**Kick-off: tracked picking robot with arm**

Growers and small stores lose hours walking rows to fetch single items. They want a tracked robot that drives to a plant or shelf, finds an item, picks it and drops it in a container on board. We expect to sell 100 a year.

**Picking**
- Items up to 0.5 kg and 45 mm wide, from the floor up to 1.1 m.
- Container at least 230 x 130 mm inside.
- For other tools: 5 kg at the tool face, tool included, 750 mm from the arm's upright axis in every direction.
- Tool face to ISO 9409-1-50-4-M6.
- Arm joints turn at 90°/s or more with the arm drawn in.

**Driving**
- 1.8 m/s on the level with the arm drawn in. It climbs, stops and holds on 1:12 ramps, and turns on the spot.
- Paths are soft soil and bark: mean ground pressure at most 12 kPa.
- It must straddle hoses and kerbs 35 mm high.

**Size, mass and power**
- The vehicle fits within 750 x 600 mm in plan, for row ends and doors.
- 40 kg, so that two people can lift it.
- 48 V, to suit the chargers on site; 3 hours a charge at a mean draw of 240 W.

**Surroundings and safety**
- Greenhouse or store, 5 to 35 °C, damp and dusty. It is not hosed down.
- People work beside it. An emergency stop must be in reach from above and from behind, bring the robot to rest before power is cut, and still work after one fault in its circuit.
- With a dead battery, a person must be able to push the robot and free someone caught by the arm.

**Cost**
- Parts and assembly at most €15,000 each at this volume.

Processes and suppliers are open. Bring back a layout, the load on every axis, and a plain list of what falls short.

---

## What 5 kg at arm's length asks

The arm sizes most of the robot. I choose 400 mm from shoulder to elbow, 330 mm to the first wrist axis, then 120 and 88 mm. The tool face reaches 400 + 330 + √(120² + 88²) = 879 mm from the shoulder. There 5 kg makes 43 N m; the links add about 42 N m, an estimate until they are weighed. The shoulder must hold 85 N m without end.

I size the drive for 51 kg: a 46 kg robot and its load, or 500 N.

## Where the arm stands

The robot tips over its end road wheels, 165 mm ahead of and behind the middle.

| Arm's axis | 5 kg at 750 mm ahead, past the wheel | The same to the rear |
|---|---|---|
| In the middle | 585 mm | 585 mm |
| 87 mm behind it | 498 mm | 672 mm |

Most picking is ahead, so the arm goes to the rear. The controller housing and basket stand in front of it. The price is rear reach, and the controllers must hold a chart of load, reach and speed.

To pick from the floor ahead, the upper arm lies level beside the basket. With the gripper pointing down, it then reaches about 360 mm past the nose. Pointing level at 1.1 m, it reaches about 290 mm.

## Tracks on soft paths

Two 80 mm belts with 330 mm between end wheels give 500 / (2 x 80 x 330) = 9.5 kPa. Belts of 60 mm would give 12.6 kPa and fail.

Fixed road wheels are cheaper, but every ridge would rock the arm. Each of the eight wheel pairs gets a swing arm with 9 mm of lift. The spring's 27 N preload acts 55 mm from the pivot and the wheel 41 mm, so a wheel starts to lift at 36 N. The hull's floor is at 52 mm, or 43 mm with all springs fully down.

The sprocket moves the belt 12 x 20 = 240 mm a turn, so 500 rpm gives 2 m/s. Turning on the spot with a friction of 0.8 takes 0.8 x 500 x 0.33 / 4 = 33 N m. Over the 428 mm between tracks that is 77 N each, or 2.9 N m at the sprocket. The gearmotor gives 3.6 N m. A 1:12 ramp adds only 42 N in all.

## Six joints from three cores

Bought joint modules would carry another maker's margin six times, so the cost aim decides for strain wave component sets in our own housings. Three core sizes cover six axes.

At 120 to 1 and 65% efficiency the shoulder would ask 85 / 78 = 1.09 N m of its motor. The 70 x 21 mm motor gives 0.85 N m in a warm, shut joint. At 160 to 1 it needs 0.82 N m, and 100°/s is 2,667 rpm, just under its 2,700.

| Axis | Needs, N m | Motor gives | Gear rated |
|---|---|---|---|
| Base | 7 on a ramp (85 x 0.083), plus acceleration | 88 | 87 |
| Shoulder | 85 | 0.85 x 160 x 0.65 = 88 | 87 |
| Elbow | about 39 | 0.42 x 160 x 0.65 = 44 | 40 |
| Wrist 1 | 7.3 for the load, about 9 with the wrists | 0.16 x 100 x 0.7 = 11 | 10 |
| Wrist 2 | 4.3, plus its own weight | 11 | 10 |
| Flange | near 0 with a centred load | 11 | 10 |

One crossed roller bearing carries each output. Tilted by 85 N m, the large one sees about 2 x 85 / 0.052 = 3.3 kN, against 10.6 kN. The shoulder's brake holds 0.8 x 160 = 128 N m.

The upper arm is a closed cast box, because the base joint twists it. At the shoulder's 157 N m peak its plain section, roughly 15 cm³, sees about 10 N/mm²; the access windows at its ends weaken it there and are to be tested.

## A gripper for small items

A servo turns one toothed crank, which meshes with its mate, and parallel links keep the jaws square. The cranks are 32 mm long and swing from 3° to 65°, which opens the jaws to 2 x 32 x (sin 65° − sin 3°) = 55 mm. At 1.15 N m each jaw presses with at least 1.15 / (2 x 0.032) = 18 N. With a friction of 0.3 that holds 10.8 N, twice the item's weight.

## What a hundred a year allows

| Pieces | Material | Process | What it asks of the shape |
|---|---|---|---|
| Hull tub, front plate, rear door | Steel DC01, 1.5 mm | Laser, fold, weld, powder | Open folds, flat blanks |
| Deck, hood, fenders | Aluminium 5052-H32 | Laser, fold, powder | Inner bend radius at least the thickness |
| Side plates, arm plate, sprockets | 6061-T6 | Laser; threads and fits in a jig | Holes square to the plate |
| Base and arm links | A356 | Sand casting, milling | Core openings, stock at the seats |
| Motor cases; gear housings | 6061-T6; 7075-T6 | Turning | Fits cut in few chuckings |
| Output hubs | 42CrMo4 | Turning, grinding | Stem ground to its own bearing |
| Wheels | Acetal | Turning | Plain rings |
| Caps, tool adapter | PA12 | Nylon powder printing | No tool, so free shapes |
| Long arm cover | ABS | Injection moulding | Open dome, two-plate tool |

Milling the links from solid would cut most of each block away, so I cast them. The long cover is the one piece with an injection mould, which pays back slowly at this volume.

## Bought parts, cables and stopping

Bought in are motors, gear sets, bearings, brakes, encoders, tracks, battery, controllers, lidar, cameras and basket. The battery holds 48 x 17.5 = 840 Wh.

The arm's wires run as loose strands through the hollow shafts, so none lies along the outside of the links. The arm's only open leads are the tool's at the wrist and the supply cable, whose spare length lies coiled round the base. Each core has its own plugged lead and comes out without cutting.

One stop button stands on top, one on the rear deck. Both act on two relay channels. The drives ramp down first; after 1.5 s the power opens and the brakes fall in. Hand levers free the track brakes. Four screws hold the nose cover over them, so each lever has its own 50 mm hole in it, with a rubber plug that is pulled out by its knob. A selector and a held button free one arm joint, fed by the charger if the battery is flat.

## Building and servicing it

1. Build and run in each core on the bench.
2. Weld and coat the hull; add the side frames with their gearmotors. Lay on the tracks with the idlers slid forward, then tension them.
3. Fit the electrics, deck and arm plate. Bolt down the arm's base and join the links outward from it, then fit the housing and the tool.
4. Slide the battery in from the rear; the closed door holds it.

A hatch under the housing gives access to the electrics with the arm in place.

## Check against the brief

| Target | Verdict |
|---|---|
| 750 x 600 mm | Met: 658 x 520 mm over nose and fenders |
| 40 kg | **Missed**: about 46 kg, to be weighed. 6 kg must go: an aluminium hull first, the rest out of plates and covers, with stiffness and stability worked out again. Until then three people lift it |
| 5 kg at 750 mm all round | Ahead and aside: to be tested at 40 kg, on the level at 10°/s. **Missed** to the rear: 500 mm at 46 kg, and less at 40, to be worked out. Will that do for the buyer, if the robot turns round? Full reach needs longer tracks, more torque to turn on them, and mass |
| 0.5 kg, 45 mm items | Opening met at 55 mm; grip to be tested |
| Floor to 1.1 m | Met: about 360 mm past the nose at the floor, 290 mm at 1.1 m |
| Container | Met: 262 x 146 mm at its floor |
| Tool face | Met: 63 mm rim, 31.5 mm recess, four M6 and a 6 mm pin hole on a 50 mm circle |
| 90°/s drawn in | Met by motor speed from base to elbow: 100°/s. Wrists to be tested |
| 1.8 m/s | Met by gearing: 2 m/s |
| 1:12 ramp | Pull met: 188 N against 42 N. Brakes hold 2 x 0.5 x 6 / 0.038 = 157 N. Stopping on the ramp to be tested |
| Turning on the spot | To be tested on bark |
| 12 kPa | Met: 9.5 kPa mean |
| 35 mm clearance | Met: 40 mm under the lowest screw ends, springs fully down |
| 3 hours at 240 W, 48 V | 3.5 hours from nominal capacity; to be tested |
| 5 to 35 °C, damp and dust | To be tested; the controller housing is vented, and its slots need dust filters. Its heat behind them, and that of the shut joints, is to be worked out for 35 °C |
| Emergency stop | Buttons on top and on the rear deck. Tracks and arm are to ramp down in 1.1 s and 0.4 s, before the power opens at 1.5 s; to be tested, also with either channel failed |
| People beside it | Not shown. The arm's contact forces must be worked out, and measured to ISO/TS 15066. The lidar is no safety device, so a bumper or a safety scanner must stop the tracks |
| Release with a dead battery | Tracks: to be tested; the levers are reached without tools, through two plugged holes in the nose cover. Arm: **missed** unless a charger is at hand; a small reserve battery, its size to be worked out, must feed the release |
| €15,000 | Not costed: parts must be quoted and assembly timed. Sheet hull, castings and shared cores serve it |

Weak spots, all of them open:
- Shoulder and elbow gears have about 2% in hand, on estimated links. These must be weighed; if they are heavier, they must be thinned or the gears go up a size, at the shoulder with a stronger motor, as its 88 N m leaves little more. The 5 kg counts at the tool face; a load hanging further out must be lighter.
- The joints have no hard stops, so the controller alone limits their travel.
- Stability rests on the load chart, which needs tilt tests. One controller fault could tip the robot onto someone or overrun a joint, so a second, independent guard must watch load, speed and joint angles and cut the drives' power at once, as the stop relay leaves it on for 1.5 s; it adds cost. Its sudden stop must be tested too, as brakes that fall in at speed can tip the robot.

## Still able to trap or tip

The model that follows has none of these changes yet. All of them come before release; only the rear reach may stay, if the buyer agrees to what is left of it at 40 kg.

design.py (build123d, millimetres) builds the pieces and their assembly, and ends with product, the parts list, where each made piece names the folder of its shop programs. Its other words: bodies: what moves as one, the first standing still; joins: how the copies of a body hold; joints: a tree, each at 0 in the pose drawn; stops: copies that meet at the end of a range; loops: pins that close a linkage; couples: gears, screws, belts and cables; rolls: how it runs on the floor; springs: their two ends; cables: drawn only; order: each copy with the way it comes from, and how far; show: about six seconds of the product at work; along: threaded on before the wire is fixed; yearly: how many are made in a year; spec: the ratings, loads, sizes and flows of such a product; drives: what moves each axis; tools: tool points with their payload. Part 1 of 5:

FILE: design.py
"""Tracked picking robot: skid-steered base, six-axis collaborative arm, servo gripper."""
import math
from collections import defaultdict
from dataclasses import dataclass
from functools import cache

from build123d import *


# Hull. The front is -x, the left side is -y.
SHEET, BEND_R = 1.5, 1.5
SHEET_BREAK, MILLED_BREAK = 0.2, 0.4  # on edges that a hand meets, where the piece is too large for the tumbler
HULL_Y = 140
FLOOR_Z, FLOOR_FRONT, FLOOR_REAR, CHINE_Z = 52, -245, 235, 104
HULL_FRONT, HULL_REAR, TAIL_Z = -330, 308, 184
DECK_Z, DECK_FRONT, DECK_REAR = 189, -207, 268
NOSE_Z, LID_SKIRT_Z, LID_PLAY = 207, 160, 0.7  # the lids' play on each side is for two coats of powder and the bends' scatter
UPSTAND_X, UPSTAND_Z, BULKHEAD_T, BULKHEAD_SQUEEZE = -213, 202, 4, 1.2  # the deck's front edge is folded up under the nose cover, and a foam strip seals it
MOTOR_HOLE, LEVER_Z, LEVER_L, LEVER_PORT = 60, -140, 50, 50  # the gearmotors' grommets, and their brakes' release levers with the holes over them
DECK_SCREWS = [(x, 177) for x in (-153, -51, 51, 153)]
NOSE_SCREWS = [(x, 180) for x in (-293, -222)]
MEMBER_X, MEMBER_W, MEMBER_H, MEMBER_T = (20, 190), 35, 18, 4
PLATE_BOLTS = [(dx, s * y) for dx in (-7, 7) for y in (65, 91) for s in (-1, 1)]
PLATE_X, PLATE_L, PLATE_W, PLATE_T, RISER_W, RISER_T = 105, 200, 276, 10, 30, 6
EARTH_X = 13
FENDER_T, FENDER_Z, FENDER_LOW, FENDER_IN, FENDER_OUT, FENDER_TOP_X, FENDER_TIP_X = 2, 173, 147, 150.5, 260, 299, 326
APRON_X, APRON_Z = 205, 88  # the fender's inner skirt
STIFFENER_X, STIFFENER_W, STIFFENER_H, STIFFENER_Z = (-67, 46), 26, 14, (58, 160)
DOOR_PLAY, DOOR_SCREW_Y, DOOR_SCREW_Z, DOOR_SCREW_PITCH = 0.5, 128.5, 143, 46
HATCH, HATCH_SIZE, HATCH_OPENING = (-100, 0), (196, 236), (170, 212)  # under the tray
HATCH_SCREWS = [(HATCH[0] + sx * 91, sy * 70) for sx in (-1, 1) for sy in (-1, 1)]
CONSOLE, CONSOLE_L, CONSOLE_W = (238, -72), 54, 122
CONSOLE_SCREWS = [(sx * 22, sy * 56) for sx in (-1, 1) for sy in (-1, 1)]
STOP_Y, GAUGE_Y, POWER_Y = 17, -14, -44
CHARGE_AT = (70, 145)  # y and z on the rear door
LIDAR_X, LIDAR_D, LIDAR_H, LIDAR_PCD = -289, 76, 41, 56
CLINCH_HOLE = {3: 4.2, 4: 5.4}
STANDOFF_HOLE = 7.1
CLEAR = {2.5: 2.9, 3: 3.4, 4: 4.5, 5: 5.5, 6: 6.6, 8: 9}
PITCH = {2.5: 0.45, 3: 0.5, 4: 0.7, 5: 0.8, 6: 1, 8: 1.25}

# Controller housing and what stands on it
TRAY_Z, TRAY_REAR, TRAY_LIP_Z = 201, 3, 222
TRAY_POSTS = [(x, y) for x in (-188, -30) for y in (-124, 124)]
HOOD_FRONT, HOOD_REAR, HOOD_Y, HOOD_Z, HOOD_R, HOOD_OPEN_Z = -205, -17, 256, 342, 6, 246
HOOD_FRONT_SCREWS = [(y, 213) for y in (-200, 200)]
HOOD_REAR_SCREWS = [(-5, y) for y in (-246, -85, 85, 246)]
VENT_COUNT, VENT_PITCH, VENT_L, VENT_W, VENT_ROWS = 16, 10, 38, 4.5, ((270, 120), (317, 60))
CONTROLLER, CONTROLLER_SIZE = (-104, -150), (120, 200, 55)
COMPUTER, COMPUTER_SIZE = (-110, 140), (116, 116, 44)
CASE_FEET = [(sx * 45, sy * 45) for sx in (-1, 1) for sy in (-1, 1)]
CABLE_HOLE, GROMMET_HOLE = (-110, 20), 26
ARM_CABLE_AT, STOP_CABLE_AT, LIDAR_CABLE_AT = (68, 252), (190, 300), (30, 236)  # y and z on the hood's walls
BAR_X, BAR_Z, BAR_SIZE, BAR_SCREW_Y, BRACKET_SCREW_Z, BRACKET_T = -251, 331, (38, 166, 28), 16, 311, 3
STOP_BOX, STOP_BOX_SIZE, STOP_BOX_SCREW, STOP_BOX_CAP, STOP_GLAND_Z, STOP_GLAND_L = (-146, 190), (58, 50, 62), 16, 6.5, 44, 17
BASKET, BASKET_FOOT, BASKET_RIM, BASKET_H, BASKET_FLARE = (-127, -116), (150, 266), (168, 284), 76, 3.7
MAT_T = 1  # keeps the basket from sliding
SERVICE_Z, SERVICE_Y = 290, {"Reset button": 140, "Brake release button": 180, "Brake selector": 220}  # on the hood's front wall, under the stop box
RELAY, RELAY_SIZE, SAFETY_HOLE = (-185, -52), (23, 116, 114), (-158, -8)

# Inside the hull
BATTERY_X, BATTERY_SIZE, STRAP_X, STRAP_W, STRAP_SCREW_Y, PAD_T = 105, (130, 222, 96), 85, 36, 125, 3
STRAP_H = SHEET + BATTERY_SIZE[2] + PAD_T - 0.8
STRAP_WING, STRAP_WING_Z, STRAP_FLARE = 36, (26, 86), 35  # the strap's lead-in
BATTERY_STOP_X, BATTERY_STOP_Z = BATTERY_X + BATTERY_SIZE[0] / 2 + 0.5, FLOOR_Z + SHEET + 1
BATTERY_PLUG, BATTERY_HANDLE = (82, 70), (100, 30, 62)  # on its rear face; the plug's y and z, the handle's width, reach and height
WALL_UNITS = {"Fuse block": ((248, 118), (44, 76, 22)), "Charge diode": ((192, 82), (20, 44, 14))}  # on the right wall, just inside the rear door
PANEL_X, PANEL_L, PANEL_W, PANEL_T, PANEL_Z = -104, 192, 240, 3, 64
PANEL_POSTS = [(PANEL_X + sx * 88, sy * 113) for sx in (-1, 1) for sy in (-1, 1)]
UNITS = {"Track driver": ((-158, -42), (76, 124, 33)), "Converter 24 V": ((-158, 66), (70, 76, 30)), "Contactor": ((-76, -76), (56, 58, 52)),
         "Converter 5 V": ((-90, 76), (38, 58, 22)), "Brake chopper": ((-40, 76), (34, 58, 22))}
CONTROL_AT, CONTROL_SIZE, CONTROL_HOLES = (-62, 0), (90, 70), [(sx * 40, sy * 30) for sx in (-1, 1) for sy in (-1, 1)]
CONTROL_PLUGS = {"supply": (-28, 26), "computer": (-15, 26), "arm": (4, 26), "radio": (24, 26), "coil": (-27, -26), "drives": (-10, -26), "stop box": (8, -26), "rear stop": (24, -26),
                 "gauge": (37, 10), "power button": (37, -10), "relay": (-38, 0)}
RECEIVER, RECEIVER_SIZE = (-110, 226), (26, 50, 14)
BOARD_T = 1.6

# Running gear
TRACK_Y, TRACK_W, TRACK_PITCH, BELT_T, TREAD_H, CORD, GUIDE_H = 214, 80, 20, 6, 3, 2.7, 7
WHEEL_X, WHEEL_D, WHEEL_W, WHEEL_GAP = (-165, -55, 55, 165), 58, 16, 32
WHEEL_Z = BELT_T + TREAD_H + WHEEL_D / 2
SPROCKET, SPROCKET_TEETH, SPROCKET_D, SPROCKET_W, SPROCKET_PCD, SPROCKET_BORE = (-256, 107), 12, 71, 12, 38, 24
SPROCKET_GAP, SPROCKET_DEPTH = 10, 8.5
IDLER, IDLER_D = (261, 121), 74
FRAME_GAP, INNER_T, OUTER_T, FRAME_LOW, FRAME_TOP = 15, 4, 3, 52, 126
ARM_BACK, ARM_DROP, ARM_T, ARM_TRAVEL, ARM_BOSS = 41, 30, 14, 12, 14
ARM_L, ARM_SLOPE = math.hypot(ARM_BACK, ARM_DROP), math.degrees(math.atan2(ARM_DROP, ARM_BACK))
PIVOTS = [(x - ARM_BACK, WHEEL_Z + ARM_DROP) for x in WHEEL_X]
UPPER_POSTS = [(x, 116) for x in STIFFENER_X]
POSTS = PIVOTS + UPPER_POSTS
WINDOWS = [(x + 11, z + 27) for x, z in PIVOTS]
FENDER_SCREWS = [(x, 133) for x in (-120, 0, 120)] + WINDOWS  # the lower row is reached through the side plates' windows
POST_D, POST_L = 15, TRACK_Y - FRAME_GAP / 2 - INNER_T - HULL_Y
SPRING_U, SPRING_D, SPRING_WIRE, SPRING_COILS, SPRING_FREE, SEAT_V, POCKET = 55, 12, 2.3, 11.5, 49, 58, 2
SEAT_U, SEAT_SCREWS_V, SEAT_BODY_V = 40, (48.5, 64.5), 42  # the seat's body round its screws
HEEL_U, HEEL_W, HEEL_V, LEG_W, LEG_V = 23, 6, 33, 7, 26  # the droop stop
SPRING_FITTED, SEAT_KEEPER_V = SEAT_V - ARM_BOSS + 2 * POCKET, sum(SEAT_SCREWS_V) / 2
AXLE_D, AXLE_L, HUB_D, WHEEL_BEARING_D = 10, 49, 22, 19
AXLE_FIT, BEARING_GAP = AXLE_D - 0.01, ARM_T - 8  # the axle slides through its bearings; the gap between them
BEARING_PRESS = 0.01  # K7 seats in aluminium
WHEEL_BEARING_SEAT = WHEEL_BEARING_D - BEARING_PRESS
TENSION_X, TENSION_SCREW, TENSION_SIZE, TENSION_BOLT, SLIDE_SCREWS, SLIDE_NOSE, SLIDE_T, SLIDE_SPOT = 143, 10, (12, 30), 60, (-76, -52), -84, 14.8, 22
SLACKEN, TIGHTEN = 27, 6  # the idler's travel each way; right back, the belt's bars slide over the wheels
GEARBOX_D, GEARBOX_PCD, GEARBOX_PILOT, DRIVE_SHAFT, DRIVE_KEY, KEYWAY, GEARMOTOR_L = 52, 42, 30, 12, 4, 1.8, 167

BASE_X, FOOT_Z = 87, DECK_Z + RISER_T + PLATE_T
SHOULDER_H, UPPER_L, FOREARM_L, WRIST_OFFSET, WRIST_L, FLANGE_L = 230, 400, 330, 135, 120, 88
YAW, LEAN, FOREARM_DIP, WRIST_DIP = 17, 33, 23, 7
FOOT_D, SKIRT_H, FLARE_D, FLARE_H = 146, 22, 108, 50
FOOT_T, FOOT_PCD, FOOT_TURN, POCKET_W, SPOT_FACE = 11, 126, -45, 18, 15  # under the coil
GLAND_Z, GLAND_M, GLAND_SEAT, FOOT_PIN, FOOT_PIN_L, FOOT_PIN_HOLE, FOOT_PIN_SLOT, FOOT_LUG = 20, 16, 25, 6, 16, 6.03, 8, 14
J1_FACE, BAND_Z, BAND_W, HUB_OD, HUB_H, HUB_SCREWS, BAND_ID = 140, 142.5, 8, 88, 14, 12, 95
SHOULDER_FACE, SHOULDER_BACK, SHOULDER_BACK_D, SHOULDER_CAP = 70, 53, 86, 72
ELBOW_BACK, ELBOW_BACK_D, ELBOW_CAP = 42, 84, 57
SHOULDER_BLEND, ELBOW_BLEND, FOREARM_BLEND, WRIST_BLEND = 13, 12, 28, 11
WRIST_NECK, WRIST_RIM, WRIST_SPLIT, WRIST_WINDOW, WINDOW_R, WINDOW_BLEND = 52, 35, 10, 31, 18, 6
WRIST_FLUTES, WRIST_FLUTE = (-24, -8, 8, 24), (10, 0.7)  # where they cross the cover's corner; their radius and depth
WRIST_1_FACE, WRIST_2_FACE, WRIST_1_TOP, WRIST_2_TOP = WRIST_L - WRIST_NECK, 58, 42, 52
J4_FACE, J4_BACK, J4_CAP = WRIST_OFFSET - WRIST_NECK, 17, 27
WALL, COVER_WALL, PILOT, RING_W = 3.5, 2.4, 2, 5
SEAL_T, SEAL_GAP = 2, 1.4  # felt, squeezed by 30%
BAND_RIM_Z = BAND_Z - 1.5  # the shoulder's rim under the band, on which the first joint's seal runs
BASE_TOP = BAND_RIM_Z - SEAL_GAP
STRIP_W, STRIP_T, CAP_GAP = 2.5, 1.5, 1  # sponge strip under the caps, squeezed by a third
RIM_WALL, SPIGOT_L, SPIGOT_T, SPIGOT_PLAY = 2.7, 3, 1.8, 0.2  # a cap's spigot in its barrel's bored rim
COLLAR_SEAT, COLLAR_TOP = 90, 10
UPPER_W, UPPER_R, UPPER_RIM, UPPER_WALL = 97, 39, 44, 4
COVER_H, COVER_SCREW_Y, COVER_SCREW_SEAT, COVER_HOLE = 25, 39, 3, 4
COVER_SCREWS = [(k * UPPER_L / 3, s * COVER_SCREW_Y) for k in range(4) for s in (-1, 1)] + [(-COVER_SCREW_Y - 1, 0)]
# the forearm's tube: place along it, middle across, half width across, half height
FOREARM_ROWS = [(0, -14, 35, 42), (70, -14, 35, 42), (150, -14, 33.5, 39), (230, -14, 31, 35.5), (290, -15, 29, 32.8), (330, -16, 28, 32)]
# the long cover's dome: height, inset from its rim at the sides and at the ends
COVER_ROWS = [(0, 1, 1), (8, 2.5, 2.5), (15, 7, 8), (21, 17, 20), (COVER_H, 36, 42)]
# its flutes: place across, and how far each waves; they run out past the joints' axes
FLUTE_RUN_OUT = 48
FLUTES = [(-30, -1.5), (-20.5, 2.5), (-10.5, -3), (0, 3), (10.5, -3), (20.5, 2.5), (30, -1.5)]

# Tool: flange to ISO 9409-1-50-4-M6, adapter, gripper
FLANGE_D, ISO_D, ISO_PCD, ISO_RECESS, ISO_DEPTH, ISO_THREAD = 67, 63, 50, 31.5, 6, 12
TOOL_PLUG_Z, TOOL_PLUG_TURN, FLANGE_ROOM, TOOL_SUPPLY = -20, 60, 21, (20, 15, 6)
ADAPTER_D, ADAPTER_TOP, ADAPTER_END, ADAPTER_FLOOR, FOOT_SEAT, FOOT_HEEL, FOOT_SCREWS = 84, -14, 49, 9, 45, -32, [(-25, -5.5), (-25, 5.5)]
LIMITER_D, LIMITER_HOLE, LIMITER_HEAD = 10, 10.2, (14, 1)  # headed steel sleeves round the adapter's bolts
CAMERA_X, CAMERA_Z, CAMERA_SIZE, HUB_BOX_Z, HUB_BOX_SIZE, CAMERA_SCREW_Y = 65, 37, (28, 76, 28), 9, (48, 60, 22), 16
GRIP_X, GRIP_T, CRANK_Y, CRANK_Z, CRANK_L, LINK_Y, LINK_DROP = -8, 3, 14, 67, 32, 6, 20
CRANK_ANGLE, CRANK_SHUT, CRANK_OPEN, GEAR_MODULE, GEAR_TEETH = 42, 3, 65, 2, 14
JAW_L, JAW_W, JAW_Z, JAW_SCREW, JAW_SCREW_IN, WASHER_T, PIVOT_BORE = 42, 15, 47, 6.5, 7.5, 0.8, 4.05
JAW_FACE = CRANK_Y + CRANK_L * math.sin(math.radians(CRANK_SHUT))
SERVO_SPACER, SERVO_EARS, HORN_PCD = 10, [(x, y) for x in (-34.85, 14.65) for y in (-5, 5)], 14  # standard servo, 49.5 x 10 ear holes


@dataclass(frozen=True)
class Joint:
    """One size of joint core. z = 0 is its output face, and the core lies below."""
    size: int
    barrel: float  # the housing round it
    flange: float
    mount_pcd: float
    mount_count: int
    body: float
    output_d: float
    head_t: float  # of the output hub
    roller: tuple  # the crossed roller bearing: bore, outside, width, rollers' circle, roller
    clamp_t: float  # of the plate on its inner ring
    keep_pcd: float  # the screws of the retainer on its outer ring
    keep_m: float
    keep_count: int
    keep_screw: int
    output_pcd: float
    output_m: float
    output_count: int
    floor: float  # of the link that is bolted to the output
    output_screw: int
    gear_pd: float
    gear_w: float
    gear_pilot: float
    gear_pcd: float  # the circular spline's screws, as in the catalogue
    gear_m: float
    gear_count: int
    gear_screw: int
    cup_l: float
    boss_d: float
    boss_bore: float
    boss_pcd: float
    boss_m: float
    boss_count: int
    boss_screw: int
    tie_pcd: float
    tie_m: float
    tie_count: int
    tie_screw: int
    stator_d: float
    gap_d: float
    rotor_bore: float
    stack: float
    winding: float
    bearing: tuple  # name, bore, outside, width, inner ring
    seal: tuple  # outside, width
    circlip: tuple  # DIN 471: thickness, groove diameter, lug
    tube: tuple  # outside, inside, the step for the encoder ring
    steady: tuple  # the tube's bearing in the rotor shaft: name, outside, width
    shaft_bore: float
    rear_t: float
    brake_d: float
    brake_h: float
    brake_pcd: float
    lead_r: float
    post_m: float
    post_r: float
    post_count: int
    post_l: int
    board_d: float
    ratio: int
    rated: float  # the gear set's, at 2000 rpm; after the gear's losses the motor gives that much or more
    peak: float  # the driver limits the motor's current to it
    motor_nm: float  # continuous, shut in its warm joint
    brake_nm: float
    sockets: tuple  # the mouths on its driver board: power, motor and brake, encoders, brake rail and CAN

    seat = -12
    flange_top = -6
    ring_end = -21
    race_top = -8
    boss_t = 4.5

    @property
    def race_end(self): return self.race_top - self.roller[2]
    @property
    def boss_z(self): return self.race_end - self.clamp_t
    @property
    def gear_z(self): return self.boss_z - self.cup_l
    @property
    def case_z(self): return self.gear_z - self.gear_w
    @property
    def front_z(self): return self.case_z - self.seal[1]
    @property
    def split_z(self): return self.front_z - self.bearing[3]
    @property
    def gear_head_z(self): return self.split_z + self.gear_m + 1
    @property
    def tie_head_z(self): return self.split_z + 2 * self.tie_m - self.tie_screw
    @property
    def cam_z(self): return self.gear_z + 2
    @property
    def stack_z(self): return self.split_z - 1 - self.winding
    @property
    def case_end(self): return self.stack_z - self.stack - self.winding - 1
    @property
    def rear_z(self): return self.case_end - self.rear_t
    @property
    def back_z(self): return self.rear_z + 1.5 + self.bearing[3]
    @property
    def reader_z(self): return self.rear_z - self.brake_h - 3.9
    @property
    def board_z(self): return self.rear_z - self.post_l
    @property
    def post_start(self): return 45 if self.post_count == 4 else 0
    @property
    def tie_start(self): return 0 if self.tie_count == 4 else 180 / self.tie_count


WIDE = dict(roller=(40, 65, 10, 52, 3.8), clamp_t=2, boss_bore=20, steady=("6702", 21, 4), shaft_bore=19.5,
            bearing=("6805", 25, 37, 7, 28.8), seal=(32, 4), circlip=(1.2, 22.9, 4.4), tube=(15, 13, 14.2), rear_t=7.5, brake_d=55, brake_h=12, brake_pcd=48, lead_r=26,
            post_m=3, post_r=31, post_count=3, post_l=23, board_d=69.5, ratio=160, brake_nm=0.8, sockets=((-21, -9), (-19.5, 8), (-15.5, 0), (12, 0)))
LARGE = Joint(size=25, barrel=101, flange=96.4, mount_pcd=90.5, mount_count=12, body=85, output_d=66, head_t=5.5, keep_pcd=73, keep_m=3, keep_count=12, keep_screw=10,
              output_pcd=54, output_m=5, output_count=8, floor=8, output_screw=14, gear_pd=63.5, gear_w=10, gear_pilot=67, gear_pcd=75, gear_m=4, gear_count=12, gear_screw=25, cup_l=22,
              boss_d=40, boss_pcd=31, boss_m=5, boss_count=10, boss_screw=14, tie_pcd=78, tie_m=4, tie_count=6, tie_screw=40,
              stator_d=70, gap_d=51, rotor_bore=40, stack=21, winding=5, rated=87, peak=157, motor_nm=0.85, **WIDE)
MEDIUM = Joint(size=20, barrel=88, flange=82, mount_pcd=76, mount_count=8, body=70, output_d=56, head_t=7.5, keep_pcd=76, keep_m=2.5, keep_count=4, keep_screw=5,
               output_pcd=46, output_m=4, output_count=8, floor=8, output_screw=14, gear_pd=50.8, gear_w=8, gear_pilot=54, gear_pcd=62, gear_m=3, gear_count=12, gear_screw=20, cup_l=18,
               boss_d=35, boss_pcd=27.5, boss_m=4, boss_count=10, boss_screw=14, tie_pcd=65, tie_m=3, tie_count=6, tie_screw=30,
               stator_d=60, gap_d=44, rotor_bore=33, stack=14, winding=4, rated=40, peak=82, motor_nm=0.42, **WIDE)
SMALL = Joint(size=14, barrel=68, flange=62.4, mount_pcd=56.5, mount_count=6, body=50, output_d=47, head_t=5.5, keep_pcd=56.5, keep_m=2.5, keep_count=3, keep_screw=5,
              roller=(25, 41, 8, 32.7, 3), clamp_t=1.5, boss_bore=11, steady=("MR128", 12, 3.5), shaft_bore=11,
              output_pcd=40, output_m=3, output_count=6, floor=5.5, output_screw=10, gear_pd=35.6, gear_w=6, gear_pilot=38, gear_pcd=44, gear_m=3, gear_count=6, gear_screw=16, cup_l=17.5,
              boss_d=24, boss_pcd=17, boss_m=3, boss_count=8, boss_screw=10, tie_pcd=45, tie_m=2.5, tie_count=4, tie_screw=25,
              stator_d=40, gap_d=29, rotor_bore=19, stack=12, winding=3, bearing=("6802", 15, 24, 5, 17.9), seal=(21, 3), circlip=(1, 13.4, 3.5), tube=(8, 6.5, 7.5),
              rear_t=5.5, brake_d=37, brake_h=10, brake_pcd=31.5, lead_r=16.5, post_m=2.5, post_r=21.3, post_count=4, post_l=20, board_d=49.5,
              ratio=100, rated=10, peak=28, motor_nm=0.16, brake_nm=0.25, sockets=((-5, -13), (-5, 13), (-11.5, 0), (10, 0)))
WIDE_RPM = 2700  # the motors of base, shoulder and elbow are wound for this speed at their continuous torque
DOWEL_D, DOWEL_SLIP, DOWEL_PRESS, DOWEL_DEPTH, CAP_POST, SHAFT_FLAT, SHAFT_NOSE, CASE_SPIGOT, GEAR_START = 3, 3.05, 0.02, 4, 6, 0.5, 4.5, 2.5, 15
RETAINER_T, TUBE_SEAL_W, TUBE_PLAY = Joint.flange_top - Joint.race_top, 3, 0.04
OUTER_NIP = 0.15  # the output bearing's outer ring stands out of its seat by more than it is sold under width
INNER_NIP, NIP_TOLERANCE = 0.02, 0.005  # the hub's stem is ground this much shorter than its own bearing's inner ring, so that the flexspline's boss lies flat
HARNESS_PLUG = {"large": (16, 6, 10), "small": (13, 5, 7)}  # each half of an in-line connector: width, thickness, length
FUSE_HOLDER = (14, 10, 22)
HEAD_ROOM = {2.5: 5, 3: 6, 4: 8}  # notches for sunk cap screws
STOCK, CORE_PRINT = 2, 20  # on the castings


# ---------------------------------------------------------------- sketch and feature helpers
def polar(r, angle):
    return r * math.cos(math.radians(angle)), r * math.sin(math.radians(angle))


def circle_of(pcd, count, start=0):
    return [polar(pcd / 2, start + 360 * k / count) for k in range(count)]


def outline(points, plane=Plane.XY):
    """A closed sketch through points; a third number rounds that corner."""
    with BuildSketch() as sketch:
        turn = sum(a[0] * b[1] - a[1] * b[0] for a, b in zip(points, points[1:] + points[:1]))
        Polygon(*[p[:2] for p in (points if turn > 0 else points[::-1])], align=None)
        for x, y, r in [p for p in points if len(p) > 2 and p[2]]:
            fillet(sketch.vertices().sort_by_distance((x, y, 0))[0], r)
    return plane * sketch.sketch


def section(points, edge=0.0):
    """Half section (r, z) of a round piece, with its square outer corners broken by edge."""
    turn = sum(a[0] * b[1] - a[1] * b[0] for a, b in zip(points, points[1:] + points[:1]))
    corners = []
    for before, here, after in zip(points[-1:] + points[:-1], points, points[1:] + points[:1]):
        a, b = Vector(*here[:2]) - Vector(*before[:2]), Vector(*after[:2]) - Vector(*here[:2])
        if edge and len(here) == 2 and here[0] > 0 and a.cross(b).Z * turn > 0 and abs(a.dot(b)) < 1e-9 and min(a.length, b.length) > 2.4 * edge:
            corners += [tuple(Vector(*here) - a.normalized() * edge)[:2], tuple(Vector(*here) + b.normalized() * edge)[:2]]
        else:
            corners.append(here)
    return outline(corners, Plane.XZ)


def ring(outside, inside, z0, z1, edge=0.0):
    return section([(inside / 2, z0), (outside / 2, z0), (outside / 2, z1), (inside / 2, z1)], edge)


def folded(points, plane, t=SHEET, r=BEND_R):
    """Section of a bent sheet: points run along one skin, the metal lies to their left; a third number is that bend's inner radius."""
    path = [Vector(*p[:2]) for p in points]
    ways = [(b - a).normalized() for a, b in zip(path, path[1:])]
    skin, other = [], []
    for p, given, a, b in zip(path, points, ways[:1] + ways, ways + ways[-1:]):
        q = p + Vector(-a.Y - b.Y, a.X + b.X) * (t / (1 + a.dot(b)))
        inner, turn = given[2] if len(given) > 2 else r, a.cross(b).Z
        radii = (0, 0) if abs(turn) < 1e-9 else (inner + t, inner) if turn > 0 else (inner, inner + t)
        skin.append((p.X, p.Y, radii[0]))
        other.append((q.X, q.Y, radii[1]))
    return outline(skin + other[::-1], plane)


def rounded_box(l, w, r, plane=Plane.XY):
    return outline([(sx * l / 2, sy * w / 2, r) for sx, sy in ((-1, -1), (1, -1), (1, 1), (-1, 1))], plane)


def cut_edges(sheet):
    """The edges along a sheet piece's outline, on both skins, which the brushes reach; the short notches beside its bends are left out."""
    owners = defaultdict(list)
    for face in sheet.faces():
        for edge in face.edges():
            owners[edge].append(face)
    skins = list(sheet.faces().sort_by(SortBy.AREA)[-2:])
    for face in skins:
        skins += [f for e in face.edges() for f in owners[e] if f not in skins and f.normal_at(e @ 0.5).dot(face.normal_at(e @ 0.5)) > 0.999]
    return [e for e, faces in owners.items() if sum(f in skins for f in faces) == 1 and not e.is_closed and e.length > 3 * SHEET]


def drill(points, d, z0, z1, plane=Plane.XY, mode=Mode.SUBTRACT):
    """Holes (or, added, pins) of diameter d at points of plane, between two levels over it."""
    with Locations(*[plane * Pos(x, y, (z0 + z1) / 2) for x, y in points]):
        Cylinder(d / 2, abs(z1 - z0), mode=mode)


def pins(points, d, z0, z1, plane=Plane.XY):
    drill(points, d, z0, z1, plane, Mode.ADD)


def countersink(points, m, z, plane=Plane.XY):
    """Seats for ISO 10642 heads in the face at z, which looks along the plane's normal."""
    with Locations(*[plane * Pos(x, y, z - 0.31 * m) for x, y in points]):
        Cone(m / 2, 1.12 * m, 0.62 * m, mode=Mode.SUBTRACT)


def block(x0, x1, y0, y1, z0, z1, mode=Mode.ADD):
    with Locations(((x0 + x1) / 2, (y0 + y1) / 2, (z0 + z1) / 2)):
        Box(abs(x1 - x0), abs(y1 - y0), abs(z1 - z0), mode=mode)


def hexagon(flats, z):
    return outline(circle_of(flats / math.cos(math.pi / 6), 6), Plane.XY.offset(z))


def side(y):
    """The plane at y with x to the right and z up; it looks toward -y."""
    return Plane.XZ.offset(-y)


def blended(a, b, radius):
    """Two bodies that flow into each other."""
    with BuildPart() as body:
        add(a)
        add(b)
        fillet(body.edges(Select.NEW), radius)
    return body.part


ORIGIN = [(0, 0)]


# ---------------------------------------------------------------- standard parts
KEY = {2.5: 2, 3: 2.5, 4: 3, 5: 4, 6: 5, 8: 6}


def shank(m, length, top=0):
    return [(m / 2, top), (m / 2, 0.12 * m - length), (0.38 * m, -length), (0, -length)]


@cache
def make_cap_screw(m, length):
    head = {2.5: 4.5, 3: 5.5, 4: 7, 5: 8.5, 6: 10, 8: 13}[m] / 2
    with BuildPart() as screw:
        revolve(section([(0, m), (head - 0.08 * m, m), (head, 0.9 * m), (head, 0), *shank(m, length)]), Axis.Z)
        extrude(hexagon(KEY[m], m), -0.55 * m, mode=Mode.SUBTRACT)
    return screw.part


@cache
def make_button_screw(m, length):
    head, high = 0.95 * m, 0.55 * m
    with BuildPart() as screw:
        revolve(section([(0, high), (0.42 * m, high), (0.86 * m, 0.22 * m), (head, 0.08 * m), (head, 0), *shank(m, length)]), Axis.Z)
        extrude(hexagon(0.62 * m, high), -0.33 * m, mode=Mode.SUBTRACT)
    return screw.part


@cache
def make_countersunk_screw(m, length):
    with BuildPart() as screw:
        revolve(section([(0, 0), (1.12 * m, 0), *shank(m, length, -0.62 * m)]), Axis.Z)
        extrude(hexagon(0.62 * m, 0), -0.44 * m, mode=Mode.SUBTRACT)
    return screw.part


@cache
def make_hexagon_bolt(m, length):
    with BuildPart() as bolt:
        revolve(section([(0, 0), *shank(m, length)]), Axis.Z)
        extrude(hexagon(10, 0), 4)
    return bolt.part


@cache
def make_nut(m, flats, high):
    with BuildPart() as nut:
        extrude(hexagon(flats, 0), high)
        drill(ORIGIN, m, 0, high)
    return nut.part


@cache
def make_sleeve(outside, inside, z0, z1):
    """Washers, spacers, bushes, dowels, inserts and clinch standoffs."""
    with BuildPart() as sleeve:
        revolve(ring(outside, inside, z0, z1), Axis.Z)
    return sleeve.part


@cache
def make_clinch_nut(m):
    body, high = {3: (6.3, 1.5), 4: (7.9, 2)}[m]
    with BuildPart() as nut:
        revolve(section([(m / 2, -0.9), (CLINCH_HOLE[m] / 2, -0.9), (CLINCH_HOLE[m] / 2, 0), (body / 2, 0), (body / 2, high), (m / 2, high)]), Axis.Z)
    return nut.part


@cache
def make_standoff(m, length, stud):
    """Male-female hexagon standoff; its stud points to -z."""
    with BuildPart() as standoff:
        extrude(hexagon(5 if m == 3 else 4, 0), length)
        pins(ORIGIN, m, -stud, 0)
        drill(ORIGIN, m, length - min(length - 1, 7), length)
    return standoff.part


@cache
def make_shoulder_screw():
    with BuildPart() as screw:
        revolve(section([(0, 2.5), (3.2, 2.5), (3.5, 2.2), (3.5, 0), (2, 0), (2, -4), *shank(3, 7, -4)]), Axis.Z)
        extrude(hexagon(2, 2.5), -1.6, mode=Mode.SUBTRACT)
    return screw.part


@cache
def make_gland():
    """M16 x 1.5, for cables of 4.5 to 10; its seal is drawn closed on 8."""
    r = GLAND_M / 2
    with BuildPart() as gland:
        revolve(section([(0, -8), (r, -8), (r, 0), (7.6, 0), (7.6, 5.5), (10.6, 5.5), (10.6, 19, 3), (7.6, 25), (0, 25)]), Axis.Z)
        extrude(hexagon(19, 0), 3.5)
        drill(ORIGIN, 10.4, -8, 20)
        drill(ORIGIN, 8, 20, 25)
    return gland.part


@cache
def make_grommet(hole):
    r = hole / 2
    with BuildPart() as grommet:
        revolve(section([(r - 2, 2), (r + 2.5, 2), (r + 2.5, 0), (r, 0), (r, -SHEET), (r + 1, -SHEET), (r + 0.2, -SHEET - 2), (r - 2, -SHEET - 2)], 0.6), Axis.Z)
    return grommet.part


@cache
def make_lever_plug():
    """Closes the hole over a track brake's lever; it is pulled out by its knob."""
    r = LEVER_PORT / 2
    with BuildPart() as plug:
        revolve(section([(0, 12), (7, 12), (7, 2), (r + 2.5, 2), (r + 2.5, 0), (r, 0), (r, -SHEET), (r + 1, -SHEET), (r + 0.2, -SHEET - 2), (r - 2, -SHEET - 2), (r - 2, 0), (0, 0)], 0.6), Axis.Z)
    return plug.part


@cache
def make_wheel_bearing_outer():
    """F6800-2RS; the flange lies on z = 0 and the ring goes down into its seat."""
    with BuildPart() as race:
        revolve(section([(6.6, 1), (10.5, 1), (10.5, 0), (WHEEL_BEARING_D / 2, 0), (WHEEL_BEARING_D / 2, -4), (6.6, -4), (6.6, -2.6), (7.7, -2.6), (7.7, -0.4), (6.6, -0.4)]), Axis.Z)
    return race.part


@cache
def make_wheel_bearing_inner():
    with BuildPart() as race:
        revolve(section([(AXLE_D / 2, 1), (6.4, 1), (6.4, -0.45), (7.65, -0.45), (7.65, -2.55), (6.4, -2.55), (6.4, -4), (AXLE_D / 2, -4)]), Axis.Z)
    return race.part


# ---------------------------------------------------------------- hull and covers; the large ones are drawn where they stand
WALL_Y = HULL_Y - SHEET
BENT = SHEET + BEND_R
LID_Y = HULL_Y + LID_PLAY + SHEET
MEMBER_BOLTS = [(x + dx, y) for x in MEMBER_X for dx, y in PLATE_BOLTS]
STRAP_SCREWS = [(STRAP_X, s * STRAP_SCREW_Y) for s in (-1, 1)]
DOOR_SCREWS = [(sy * DOOR_SCREW_Y, DOOR_SCREW_Z + sz * DOOR_SCREW_PITCH / 2) for sy in (-1, 1) for sz in (-1, 1)]


def shifted(points, by):
    return [(by[0] + x, by[1] + y) for x, y in points]


def unit_holes(size):
    return [(0, s * (size[1] / 2 - 4)) for s in (-1, 1)]


WALL_UNIT_SCREWS = [(x + dx, z) for (x, z), size in WALL_UNITS.values() for _, dx in unit_holes(size)]
TRAY_UNIT_SCREWS = shifted(unit_holes(RECEIVER_SIZE), RECEIVER) + shifted(unit_holes(RELAY_SIZE), RELAY)
SERVICE_HOLES = [(y, SERVICE_Z) for y in SERVICE_Y.values()]


@cache
def make_hull_tub(brushed=True):
    low = FLOOR_Z + BENT
    wall = [(FLOOR_FRONT - 4, low), (HULL_FRONT, CHINE_Z), (HULL_FRONT, NOSE_Z - BENT), (DECK_FRONT - 2, NOSE_Z - BENT), (DECK_FRONT - 2, DECK_Z - BENT),
            (DECK_REAR + 1, DECK_Z - BENT), (DECK_REAR + 1, DECK_Z), (HULL_REAR, TAIL_Z, BENT), (HULL_REAR, CHINE_Z), (FLOOR_REAR + 4, low)]
    with BuildPart() as tub:
        extrude(folded([(-HULL_Y, low + 5), (-HULL_Y, FLOOR_Z), (HULL_Y, FLOOR_Z), (HULL_Y, low + 5)], Plane.YZ.offset(FLOOR_FRONT)), FLOOR_REAR - FLOOR_FRONT)
        for y in (HULL_Y, -WALL_Y):
            extrude(outline(wall, side(y)), SHEET)
        through = dict(z0=-LID_Y, z1=LID_Y, plane=Plane.XZ)
        drill([SPROCKET], MOTOR_HOLE, **through)
        drill(POSTS, CLEAR[6], **through)
        drill(DECK_SCREWS + NOSE_SCREWS, CLINCH_HOLE[4], **through)
        drill(FENDER_SCREWS, STANDOFF_HOLE, **through)
        drill(PANEL_POSTS, STANDOFF_HOLE, FLOOR_Z, low)
        drill(STRAP_SCREWS, CLINCH_HOLE[4], FLOOR_Z, low)
        drill(WALL_UNIT_SCREWS, CLINCH_HOLE[3], -HULL_Y, -WALL_Y, Plane.XZ)
        if brushed:
            chamfer(cut_edges(tub.part), SHEET_BREAK)
    return tub.part


@cache
def make_front_plate(brushed=True):
    with BuildPart() as plate:
        extrude(folded([(HULL_FRONT, NOSE_Z - BENT), (HULL_FRONT, CHINE_Z), (FLOOR_FRONT - 0.8, FLOOR_Z)], Plane.XZ), WALL_Y, both=True)
        if brushed:
            chamfer(cut_edges(plate.part), SHEET_BREAK)
    return plate.part


DOOR_FOOT = FLOOR_REAR + 1.2
DOOR_SLOPE = math.degrees(math.atan2(CHINE_Z - FLOOR_Z, HULL_REAR - DOOR_FOOT))


@cache
def make_rear_door(brushed=True):
    """The fuses and the battery's plug and handle lie just behind it."""
    with BuildPart() as door:
        extrude(folded([(DOOR_FOOT, FLOOR_Z), (HULL_REAR, CHINE_Z), (HULL_REAR, TAIL_Z), (DECK_REAR + 0.7, DECK_Z)], Plane.XZ), WALL_Y - DOOR_PLAY, both=True)
        drill([CHARGE_AT], 16.2, HULL_REAR - 5, HULL_REAR, Plane.YZ)
        drill(DOOR_SCREWS, CLEAR[4] + 0.5, HULL_REAR - 5, HULL_REAR, Plane.YZ)
        if brushed:
            chamfer(cut_edges(door.part), SHEET_BREAK)
    return door.part


@cache
def make_door_angle():
    """Its corner is the z axis: one leg lies on the hull's wall, y = 0, and the door is screwed to the other, x = 0."""
    hole = DOOR_SCREW_Y - WALL_Y
    with BuildPart() as angle:
        extrude(folded([(0, hole - 8), (0, 0), (-16, 0)], Plane.XY), DOOR_SCREW_PITCH / 2 + 10, both=True)
        drill([(hole, s * DOOR_SCREW_PITCH / 2) for s in (-1, 1)], CLINCH_HOLE[4], -SHEET, 0, Plane.YZ)
    return angle.part


@cache
def make_wall_stiffener():
    """A channel whose web, y = 0, lies on the hull's wall behind an upper post."""
    w = STIFFENER_W / 2
    with BuildPart() as channel:
        extrude(folded([(w, -STIFFENER_H), (w, 0), (-w, 0), (-w, -STIFFENER_H)], Plane.XY.offset(STIFFENER_Z[0])), STIFFENER_Z[1] - STIFFENER_Z[0])
        drill([(0, UPPER_POSTS[0][1])], CLEAR[6] + 0.9, 0, SHEET, Plane.XZ)
    return channel.part


@cache
def make_cross_member():
    """Steel channel along x; it is welded in with its web, z = 0, up against the deck."""
    w = MEMBER_W / 2
    with BuildPart() as member:
        extrude(outline([(-w, 0), (-w, MEMBER_H), (MEMBER_T - w, MEMBER_H), (MEMBER_T - w, MEMBER_T), (w - MEMBER_T, MEMBER_T),
                         (w - MEMBER_T, MEMBER_H), (w, MEMBER_H), (w, 0)], Plane.YZ), WALL_Y, both=True)
        drill([(y, x) for x, y in PLATE_BOLTS], 4, 0, MEMBER_T)
    return member.part


def lid(top, x):
    return folded([(LID_Y, LID_SKIRT_Z), (LID_Y, top), (-LID_Y, top), (-LID_Y, LID_SKIRT_Z)], Plane.YZ.offset(x))


@cache
def make_deck():
    with BuildPart() as deck:
        extrude(lid(DECK_Z, DECK_FRONT), DECK_REAR - BENT - DECK_FRONT)
        extrude(folded([(DECK_REAR, DECK_Z - 14), (DECK_REAR, DECK_Z), (DECK_REAR - 10, DECK_Z)], Plane.XZ), WALL_Y - 1.5, both=True)
        extrude(folded([(DECK_FRONT + 10, DECK_Z), (UPSTAND_X, DECK_Z), (UPSTAND_X, UPSTAND_Z)], Plane.XZ), WALL_Y - LID_PLAY, both=True)
        drill(DECK_SCREWS, CLEAR[4] + 0.5, -LID_Y, LID_Y, Plane.XZ)
        level = (DECK_Z - SHEET, DECK_Z)
        drill(MEMBER_BOLTS, CLEAR[5], *level)
        drill(TRAY_POSTS, STANDOFF_HOLE, *level)
        drill(shifted(CONSOLE_SCREWS, CONSOLE) + HATCH_SCREWS, CLINCH_HOLE[3], *level)
        extrude(rounded_box(*HATCH_OPENING, 8, Plane((*HATCH, DECK_Z))), -SHEET, mode=Mode.SUBTRACT)
        extrude(rounded_box(CONSOLE_L - 20, CONSOLE_W - 22, 4, Plane((CONSOLE[0], CONSOLE[1] - 6, DECK_Z))), -SHEET, mode=Mode.SUBTRACT)
    return deck.part


@cache
def make_deck_gasket():
    """Closed-cell foam on the deck's upstand."""
    y, top = WALL_Y + BULKHEAD_SQUEEZE, NOSE_Z - SHEET + BULKHEAD_SQUEEZE
    with BuildPart() as gasket:
        extrude(outline([(-y, DECK_Z), (y, DECK_Z), (y, top), (-y, top)]), BULKHEAD_T)
    return gasket.part


@cache
def make_hatch():
    """Under the tray: the electric units come out through it one by one, with the arm and the deck left on."""
    with BuildPart() as hatch:
        extrude(rounded_box(*HATCH_SIZE, 6, Plane((*HATCH, 0))), SHEET)
        drill(HATCH_SCREWS, CLEAR[3], 0, SHEET)
        drill([CABLE_HOLE], GROMMET_HOLE, 0, SHEET)
        drill([SAFETY_HOLE], 16, 0, SHEET)
    return hatch.part

@cache
def make_nose_cover(brushed=True):
    front = HULL_FRONT - LID_PLAY - SHEET
    with BuildPart() as cover:
        extrude(lid(NOSE_Z, HULL_FRONT + BENT), DECK_FRONT - 1 - HULL_FRONT - BENT)
        extrude(folded([(HULL_FRONT + 10, NOSE_Z), (front, NOSE_Z), (front, LID_SKIRT_Z)], Plane.XZ), WALL_Y - 1.5, both=True)
        drill(NOSE_SCREWS, CLEAR[4] + 0.5, -LID_Y, LID_Y, Plane.XZ)
        drill(shifted(circle_of(LIDAR_PCD, 4, 45), (LIDAR_X, 0)), CLEAR[3], NOSE_Z - SHEET, NOSE_Z)
        drill(LEVER_PORTS, LEVER_PORT, NOSE_Z - SHEET, NOSE_Z)
        if brushed:
            chamfer(cut_edges(cover.part), SHEET_BREAK)
    return cover.part


@cache
def make_fender(brushed=True):
    """Drawn on the right side; turned end for end, it serves on the left, so each of its screw holes has a twin."""
    t, flat, bent = FENDER_T, FENDER_TOP_X - 2, 2 * FENDER_T
    low, (near, far), over = FENDER_Z - bent, sorted(abs(x) for x in STIFFENER_X), UPPER_POSTS[0][1] + 10
    tips = [(-flat - 2, low), (1 - FENDER_TIP_X, FENDER_LOW + 1), (1 - FENDER_TIP_X, FENDER_LOW)]
    apron = tips + [(-APRON_X - 20, FENDER_LOW), (-APRON_X, APRON_Z, 4), (-far - 10, APRON_Z, 2), (-far - 10, over, 5), (10 - near, over, 5), (10 - near, APRON_Z, 2)]
    whole = lambda half: half + [(-p[0], *p[1:]) for p in half[::-1]]
    with BuildPart() as fender:
        extrude(folded([(FENDER_OUT, low - 5), (FENDER_OUT, FENDER_Z), (FENDER_IN - t, FENDER_Z), (FENDER_IN - t, low - 5)], Plane.YZ, t, t), flat - 1.5, both=True)
        extrude(folded([(FENDER_TIP_X, FENDER_LOW + 1), (FENDER_TOP_X, FENDER_Z), (-FENDER_TOP_X, FENDER_Z), (-FENDER_TIP_X, FENDER_LOW + 1)],
                       side(FENDER_OUT - bent - 0.5), t, t), FENDER_OUT - FENDER_IN - 2 * bent + t - 1)
        extrude(outline(whole(tips), side(FENDER_OUT)), t)
        extrude(outline(whole(apron), side(FENDER_IN)), t)
        drill(FENDER_SCREWS + [(-x, z) for x, z in WINDOWS], CLEAR[4] + 0.5, -FENDER_IN, t - FENDER_IN, Plane.XZ)
        if brushed:
            chamfer(cut_edges(fender.part), SHEET_BREAK)
    return fender.part


@cache
def make_riser():
    with BuildPart() as riser:
        extrude(rounded_box(RISER_W, PLATE_W, 2), RISER_T)
        drill(PLATE_BOLTS, CLEAR[5] + 0.5, 0, RISER_T)
    return riser.part


PLATE_THREADS, PLATE_PINS = (shifted(circle_of(FOOT_PCD, count, start + FOOT_TURN), (BASE_X, 0)) for count, start in ((4, 45), (2, 0)))


@cache
def make_arm_plate():
    """It closes the base from below; two pins locate the base on it."""
    with BuildPart() as plate:
        extrude(rounded_box(PLATE_L, PLATE_W, 3, Plane((PLATE_X, 0, 0))), PLATE_T)
        drill(PLATE_THREADS, 8, 0, PLATE_T)
        drill(PLATE_PINS, FOOT_PIN - DOWEL_PRESS, 0, PLATE_T)
        drill(MEMBER_BOLTS, CLEAR[4], 0, PLATE_T)
        drill([(EARTH_X, PLATE_T / 2)], 4, PLATE_W / 2 - 9, PLATE_W / 2, Plane.XZ)
    return plate.part


@cache
def make_console():
    with BuildPart() as console:
        extrude(rounded_box(CONSOLE_L, CONSOLE_W, 3), SHEET)
        drill(CONSOLE_SCREWS, CLEAR[3], 0, SHEET)
        drill([(0, STOP_Y), (0, POWER_Y)], 16.2, 0, SHEET)
        drill([(0, GAUGE_Y)], 22.3, 0, SHEET)
    return console.part


@cache
def make_tray(brushed=True):
    lip = HOOD_FRONT - SHEET
    with BuildPart() as tray:
        extrude(folded([(FENDER_OUT, FENDER_Z + 0.5), (FENDER_OUT, TRAY_Z), (-FENDER_OUT, TRAY_Z), (-FENDER_OUT, FENDER_Z + 0.5)],
                       Plane.YZ.offset(lip + BENT + 1.5)), TRAY_REAR - lip - BENT - 1.5)
        extrude(folded([(lip, TRAY_LIP_Z), (lip, TRAY_Z - SHEET), (lip + 12, TRAY_Z - SHEET)], Plane.XZ), FENDER_OUT - BENT - 1.5, both=True)
        level = (TRAY_Z - SHEET, TRAY_Z)
        drill(TRAY_POSTS + shifted(CASE_FEET, CONTROLLER) + shifted(CASE_FEET, COMPUTER), CLEAR[4], *level)
        drill(HOOD_REAR_SCREWS, CLINCH_HOLE[4], *level)
        drill(TRAY_UNIT_SCREWS, CLINCH_HOLE[3], *level)
        drill([CABLE_HOLE], GROMMET_HOLE, *level)
        drill([SAFETY_HOLE], 16, *level)
        drill(HOOD_FRONT_SCREWS, CLEAR[4], lip, HOOD_FRONT, Plane.YZ)
        if brushed:
            chamfer(cut_edges(tray.part), SHEET_BREAK)
    return tray.part


@cache
def make_hood(brushed=True):
    with BuildPart() as hood:
        extrude(folded([(TRAY_REAR, TRAY_Z + SHEET), (HOOD_REAR, TRAY_Z + SHEET), (HOOD_REAR, HOOD_Z, HOOD_R), (HOOD_FRONT, HOOD_Z, HOOD_R),
                        (HOOD_FRONT, TRAY_Z + 2)], Plane.XZ), HOOD_Y, both=True)
        drill(HOOD_REAR_SCREWS, CLEAR[4], TRAY_Z, TRAY_Z + SHEET)
        drill([(STOP_BOX[0] + s * STOP_BOX_SCREW, STOP_BOX[1]) for s in (-1, 1)], CLEAR[4], HOOD_Z - SHEET, HOOD_Z)
        front, rear = (HOOD_FRONT, HOOD_FRONT + SHEET, Plane.YZ), (HOOD_REAR - SHEET, HOOD_REAR, Plane.YZ)
        drill(HOOD_FRONT_SCREWS + [(s * BAR_SCREW_Y, BRACKET_SCREW_Z) for s in (-1, 1)], CLINCH_HOLE[4], *front)
        drill([LIDAR_CABLE_AT], 16, *front)
        drill(SERVICE_HOLES, 16.2, *front)
        drill([STOP_CABLE_AT], 16, *rear)
        drill([ARM_CABLE_AT], GROMMET_HOLE, *rear)  # the arm cable's plug passes through
        if brushed:
            chamfer(cut_edges(hood.part), SHEET_BREAK)
    return hood.part


@cache
def make_vent_panel():
    """Lies in the hood's end; x is across the hood and y is the height over the floor."""
    half = (HOOD_REAR - HOOD_FRONT) / 2 - SHEET
    with BuildPart() as panel:
        extrude(outline([(-half, HOOD_OPEN_Z), (half, HOOD_OPEN_Z), (half, HOOD_Z - SHEET, HOOD_R), (-half, HOOD_Z - SHEET, HOOD_R)]), SHEET)
        with BuildSketch():
            for z, slant in VENT_ROWS:
                with Locations((0, z)), GridLocations(VENT_PITCH, 0, VENT_COUNT, 1):
                    SlotOverall(VENT_L, VENT_W, rotation=slant)
        extrude(amount=SHEET, mode=Mode.SUBTRACT)
    return panel.part


@cache
def make_camera_bracket():
    with BuildPart() as bracket:
        extrude(folded([(HOOD_FRONT, BRACKET_SCREW_Z - 30), (HOOD_FRONT, BAR_Z), (BAR_X - 14, BAR_Z)], Plane.XZ, BRACKET_T, BRACKET_T), BAR_SCREW_Y + 10, both=True)
        drill([(s * BAR_SCREW_Y, BRACKET_SCREW_Z) for s in (-1, 1)], CLEAR[4], HOOD_FRONT - BRACKET_T, HOOD_FRONT, Plane.YZ)
        drill([(BAR_X, s * BAR_SCREW_Y) for s in (-1, 1)], CLEAR[4], BAR_Z - BRACKET_T, BAR_Z)
    return bracket.part


@cache
def make_battery_tray():
    x = BATTERY_SIZE[0] / 2 + 0.5 + SHEET
    with BuildPart() as tray:
        extrude(folded([(-x, 18), (-x, 0), (x - 4, 0)], Plane.XZ), 40, both=True)
    return tray.part


@cache
def make_battery_stop():
    """Spot-welded to the rear door's slope, so that the closed door holds the battery in."""
    z, slope = BATTERY_STOP_Z, math.radians(DOOR_SLOPE)
    knee = DOOR_FOOT + (z - FLOOR_Z) / math.tan(slope) - SHEET / math.sin(slope)
    with BuildPart() as stop:
        extrude(folded([(BATTERY_STOP_X, z + 20), (BATTERY_STOP_X, z), (knee, z), *shifted([polar(40, DOOR_SLOPE)], (knee, z))], Plane.XZ), 40, both=True)
    return stop.part


@cache
def make_battery_strap():
    """A wing on each leg leads the battery in."""
    y, top, toe = BATTERY_SIZE[1] / 2 + 0.5, STRAP_H, STRAP_SCREW_Y + 8
    wing = [(0, y), (STRAP_W / 2 + 6, y), *shifted([polar(STRAP_WING, STRAP_FLARE)], (STRAP_W / 2 + 6, y))]
    with BuildPart() as strap:
        extrude(folded([(-toe, 0), (-y, 0), (-y, top), (y, top), (y, 0), (toe, 0)], Plane.YZ), STRAP_W / 2, both=True)
        for path in (wing, [(u, -v) for u, v in wing[::-1]]):
            extrude(folded(path, Plane.XY.offset(STRAP_WING_Z[0])), STRAP_WING_Z[1] - STRAP_WING_Z[0])
        drill([(0, s * STRAP_SCREW_Y) for s in (-1, 1)], CLEAR[4], 0, SHEET)
    return strap.part


@cache
def make_battery_pad():
    with BuildPart() as pad:
        extrude(rounded_box(STRAP_W, BATTERY_SIZE[1] - 20, 3), PAD_T)
    return pad.part


UNIT_SCREWS = [p for at, size in UNITS.values() for p in shifted(unit_holes(size), at)]


@cache
def make_electrics_panel():
    with BuildPart() as panel:
        extrude(rounded_box(PANEL_L, PANEL_W, 4, Plane((PANEL_X, 0, 0))), PANEL_T)
        drill(PANEL_POSTS, CLEAR[4], 0, PANEL_T)
        drill(UNIT_SCREWS + shifted(CONTROL_HOLES, CONTROL_AT), 3, 0, PANEL_T)
    return panel.part


@cache
def make_control_board():
    with BuildPart() as board:
        extrude(rounded_box(*CONTROL_SIZE, 3), BOARD_T)
        drill(CONTROL_HOLES, 3.2, 0, BOARD_T)
    return board.part


# ---------------------------------------------------------------- bought units on the chassis
@cache
def make_unit(size):
    """A potted or cased unit on a two-hole flange, with a terminal strip on top."""
    l, w, h = size
    with BuildPart() as unit:
        extrude(rounded_box(l, w, 2), 2)
        extrude(rounded_box(l, w - 18, 2), h - 5)
        block(-l / 2 + 3, l / 2 - 3, -5, 5, h - 5, h)
        drill(unit_holes(size), CLEAR[3], 0, 2)
    return unit.part


@cache
def make_battery():
    """Its plug and its handle face the rear door."""
    x, (y, z), (w, reach, high) = BATTERY_SIZE[0] / 2, BATTERY_PLUG, BATTERY_HANDLE
    with BuildPart() as battery:
        Box(*BATTERY_SIZE, align=(Align.CENTER, Align.CENTER, Align.MIN))
        fillet(battery.edges(), 3)
        block(x, x + 16, y - 12, y + 12, z - 6, z + 6)
        extrude(folded([(x - 1, -w / 2), (x + reach + 6, -w / 2), (x + reach + 6, w / 2), (x - 1, w / 2)], Plane.XY.offset(high), 6, 6), 8, both=True)
    return battery.part


CASE_SOCKETS = 5


@cache
def make_case(size):
    """The arm controller or the computer: a ribbed metal case with four M4 feet, and sockets on its +x side and +y end."""
    l, w, h = size
    with BuildPart() as case:
        extrude(rounded_box(l, w, 2), h)
        with Locations((0, 0, h)), GridLocations(0, 9, 1, int(w / 9) - 1):
            Box(l - 8, 4, 5, mode=Mode.SUBTRACT)
        block(l / 2, l / 2 + 10, 8 - w / 2, -8, 10, h - 10)
        block(8 - l / 2, l / 2 - 8, w / 2, w / 2 + CASE_SOCKETS, 10, h - 10)
        block(15 - l / 2, 33 - l / 2, -w / 2, 4 - w / 2, 26, 37, Mode.SUBTRACT)
        drill([(24 + 5 * k - l / 2, 20) for k in (-1, 0, 1)], 1.6, w / 2 - 1, w / 2, Plane.XZ)  # lamps
        with Locations(*[side(-w / 2) * Pos(s * (l / 2 - 7), z) for s in (-1, 1) for z in (7, h - 8)]):  # the end plate's screws
            Cone(2.8, 1.6, 1.6, align=(Align.CENTER, Align.CENTER, Align.MIN))
            Cylinder(1, 3.2, mode=Mode.SUBTRACT)
        drill(CASE_FEET, 4, 0, 8)
    return case.part


@cache
def make_lidar():
    r = LIDAR_D / 2
    with BuildPart() as lidar:
        revolve(section([(0, 0), (r, 0), (r, 18), (r - 2, 18), (r - 2, 19), (r - 0.5, 19), (r - 1.5, LIDAR_H, 3), (0, LIDAR_H)]), Axis.Z)
        drill([(-11, 30), (11, 30)], 9, -r, 5 - r, Plane.YZ)
        drill(circle_of(LIDAR_PCD, 4, 45), 3, 0, 6)
    return lidar.part


@cache
def make_bar_camera():
    l, w, h = BAR_SIZE
    with BuildPart() as camera:
        Box(l, w, h, align=(Align.CENTER, Align.CENTER, Align.MIN))
        fillet(camera.edges().filter_by(Axis.X), 5)
        drill([(y, h / 2) for y in (-40, -12, 36)], 11, -l / 2, 1.5 - l / 2, Plane.YZ)
        drill([(0, s * BAR_SCREW_Y) for s in (-1, 1)], 4, 0, 8)
    return camera.part


@cache
def make_stop_box():
    """A length of profile between two end caps."""
    l, w, h = STOP_BOX_SIZE
    with BuildPart() as box:
        extrude(rounded_box(w - 1.4, h - 1.4, 6, Plane.YZ.shift_origin((0, 0, h / 2 - 0.7))), l / 2 - 1, both=True)
        for x in (-l / 2, l / 2 - STOP_BOX_CAP):
            extrude(rounded_box(w, h - 0.5, 7, Plane.YZ.shift_origin((0, 0, h / 2 - 0.25)).offset(x)), STOP_BOX_CAP)
        fillet(box.edges().group_by(Axis.X)[0] + box.edges().group_by(Axis.X)[-1], 3)
        pins(ORIGIN, 31, h - 2, h)
        drill([(s * STOP_BOX_SCREW, 0) for s in (-1, 1)], 4, 0, 8)
    return box.part


@cache
def make_stop_gland():
    with BuildPart() as gland:
        revolve(section([(2.25, 0), (6, 0), (6, STOP_GLAND_L - 3), (4.5, STOP_GLAND_L), (2.25, STOP_GLAND_L)]), Axis.Z)
        extrude(hexagon(15, 0), 3)
        extrude(hexagon(14, 6), 7)
        drill(ORIGIN, 4.5, 0, STOP_GLAND_L)
    return gland.part


@cache
def make_stop_collar():
    with BuildPart() as collar:
        revolve(section([(0, 0), (15, 0), (15, 1), (10, 1), (10, 10), (0, 10)]), Axis.Z)
    return collar.part


@cache
def make_stop_body():
    """16 mm panel stop button with two contacts."""
    with BuildPart() as body:
        revolve(section([(0, 12), (9.5, 12), (9.5, 0), (8, 0), (8, -24), (0, -24)]), Axis.Z)
    return body.part


@cache
def make_mushroom():
    with BuildPart() as head:
        revolve(section([(0, 0), (10, 0), (12.5, 5), (12.5, 12, 3), (0, 13.5)]), Axis.Z)
    return head.part


@cache
def make_gauge():
    with BuildPart() as gauge:
        extrude(rounded_box(34, 32, 9), 14)
        fillet(gauge.edges().group_by(Axis.Z)[-1], 2)
        extrude(rounded_box(25, 18, 2, Plane.XY.offset(14)), -1, mode=Mode.SUBTRACT)
        pins(ORIGIN, 22, -20, 0)
    return gauge.part


@cache
def make_panel_fitting(rim, high, deep):
    """A push button or the charge socket, for a 16 mm panel hole."""
    with BuildPart() as fitting:
        revolve(section([(0, high - 1), (6, high - 1), (6, high), (rim / 2 - 1, high), (rim / 2, high - 1), (rim / 2, 0), (8, 0), (8, -deep), (0, -deep)]), Axis.Z)
    return fitting.part


@cache
def make_selector():
    with BuildPart() as selector:
        add(make_panel_fitting(18, 2.5, 24))
        extrude(rounded_box(4, 11, 1.5), 12)
    return selector.part


HANDLE_W, HANDLE_H = 82, 13


@cache
def make_basket_mat():
    with BuildPart() as mat:
        extrude(rounded_box(BASKET_FOOT[0] - 20, BASKET_FOOT[1] - 20, 6), MAT_T)
    return mat.part
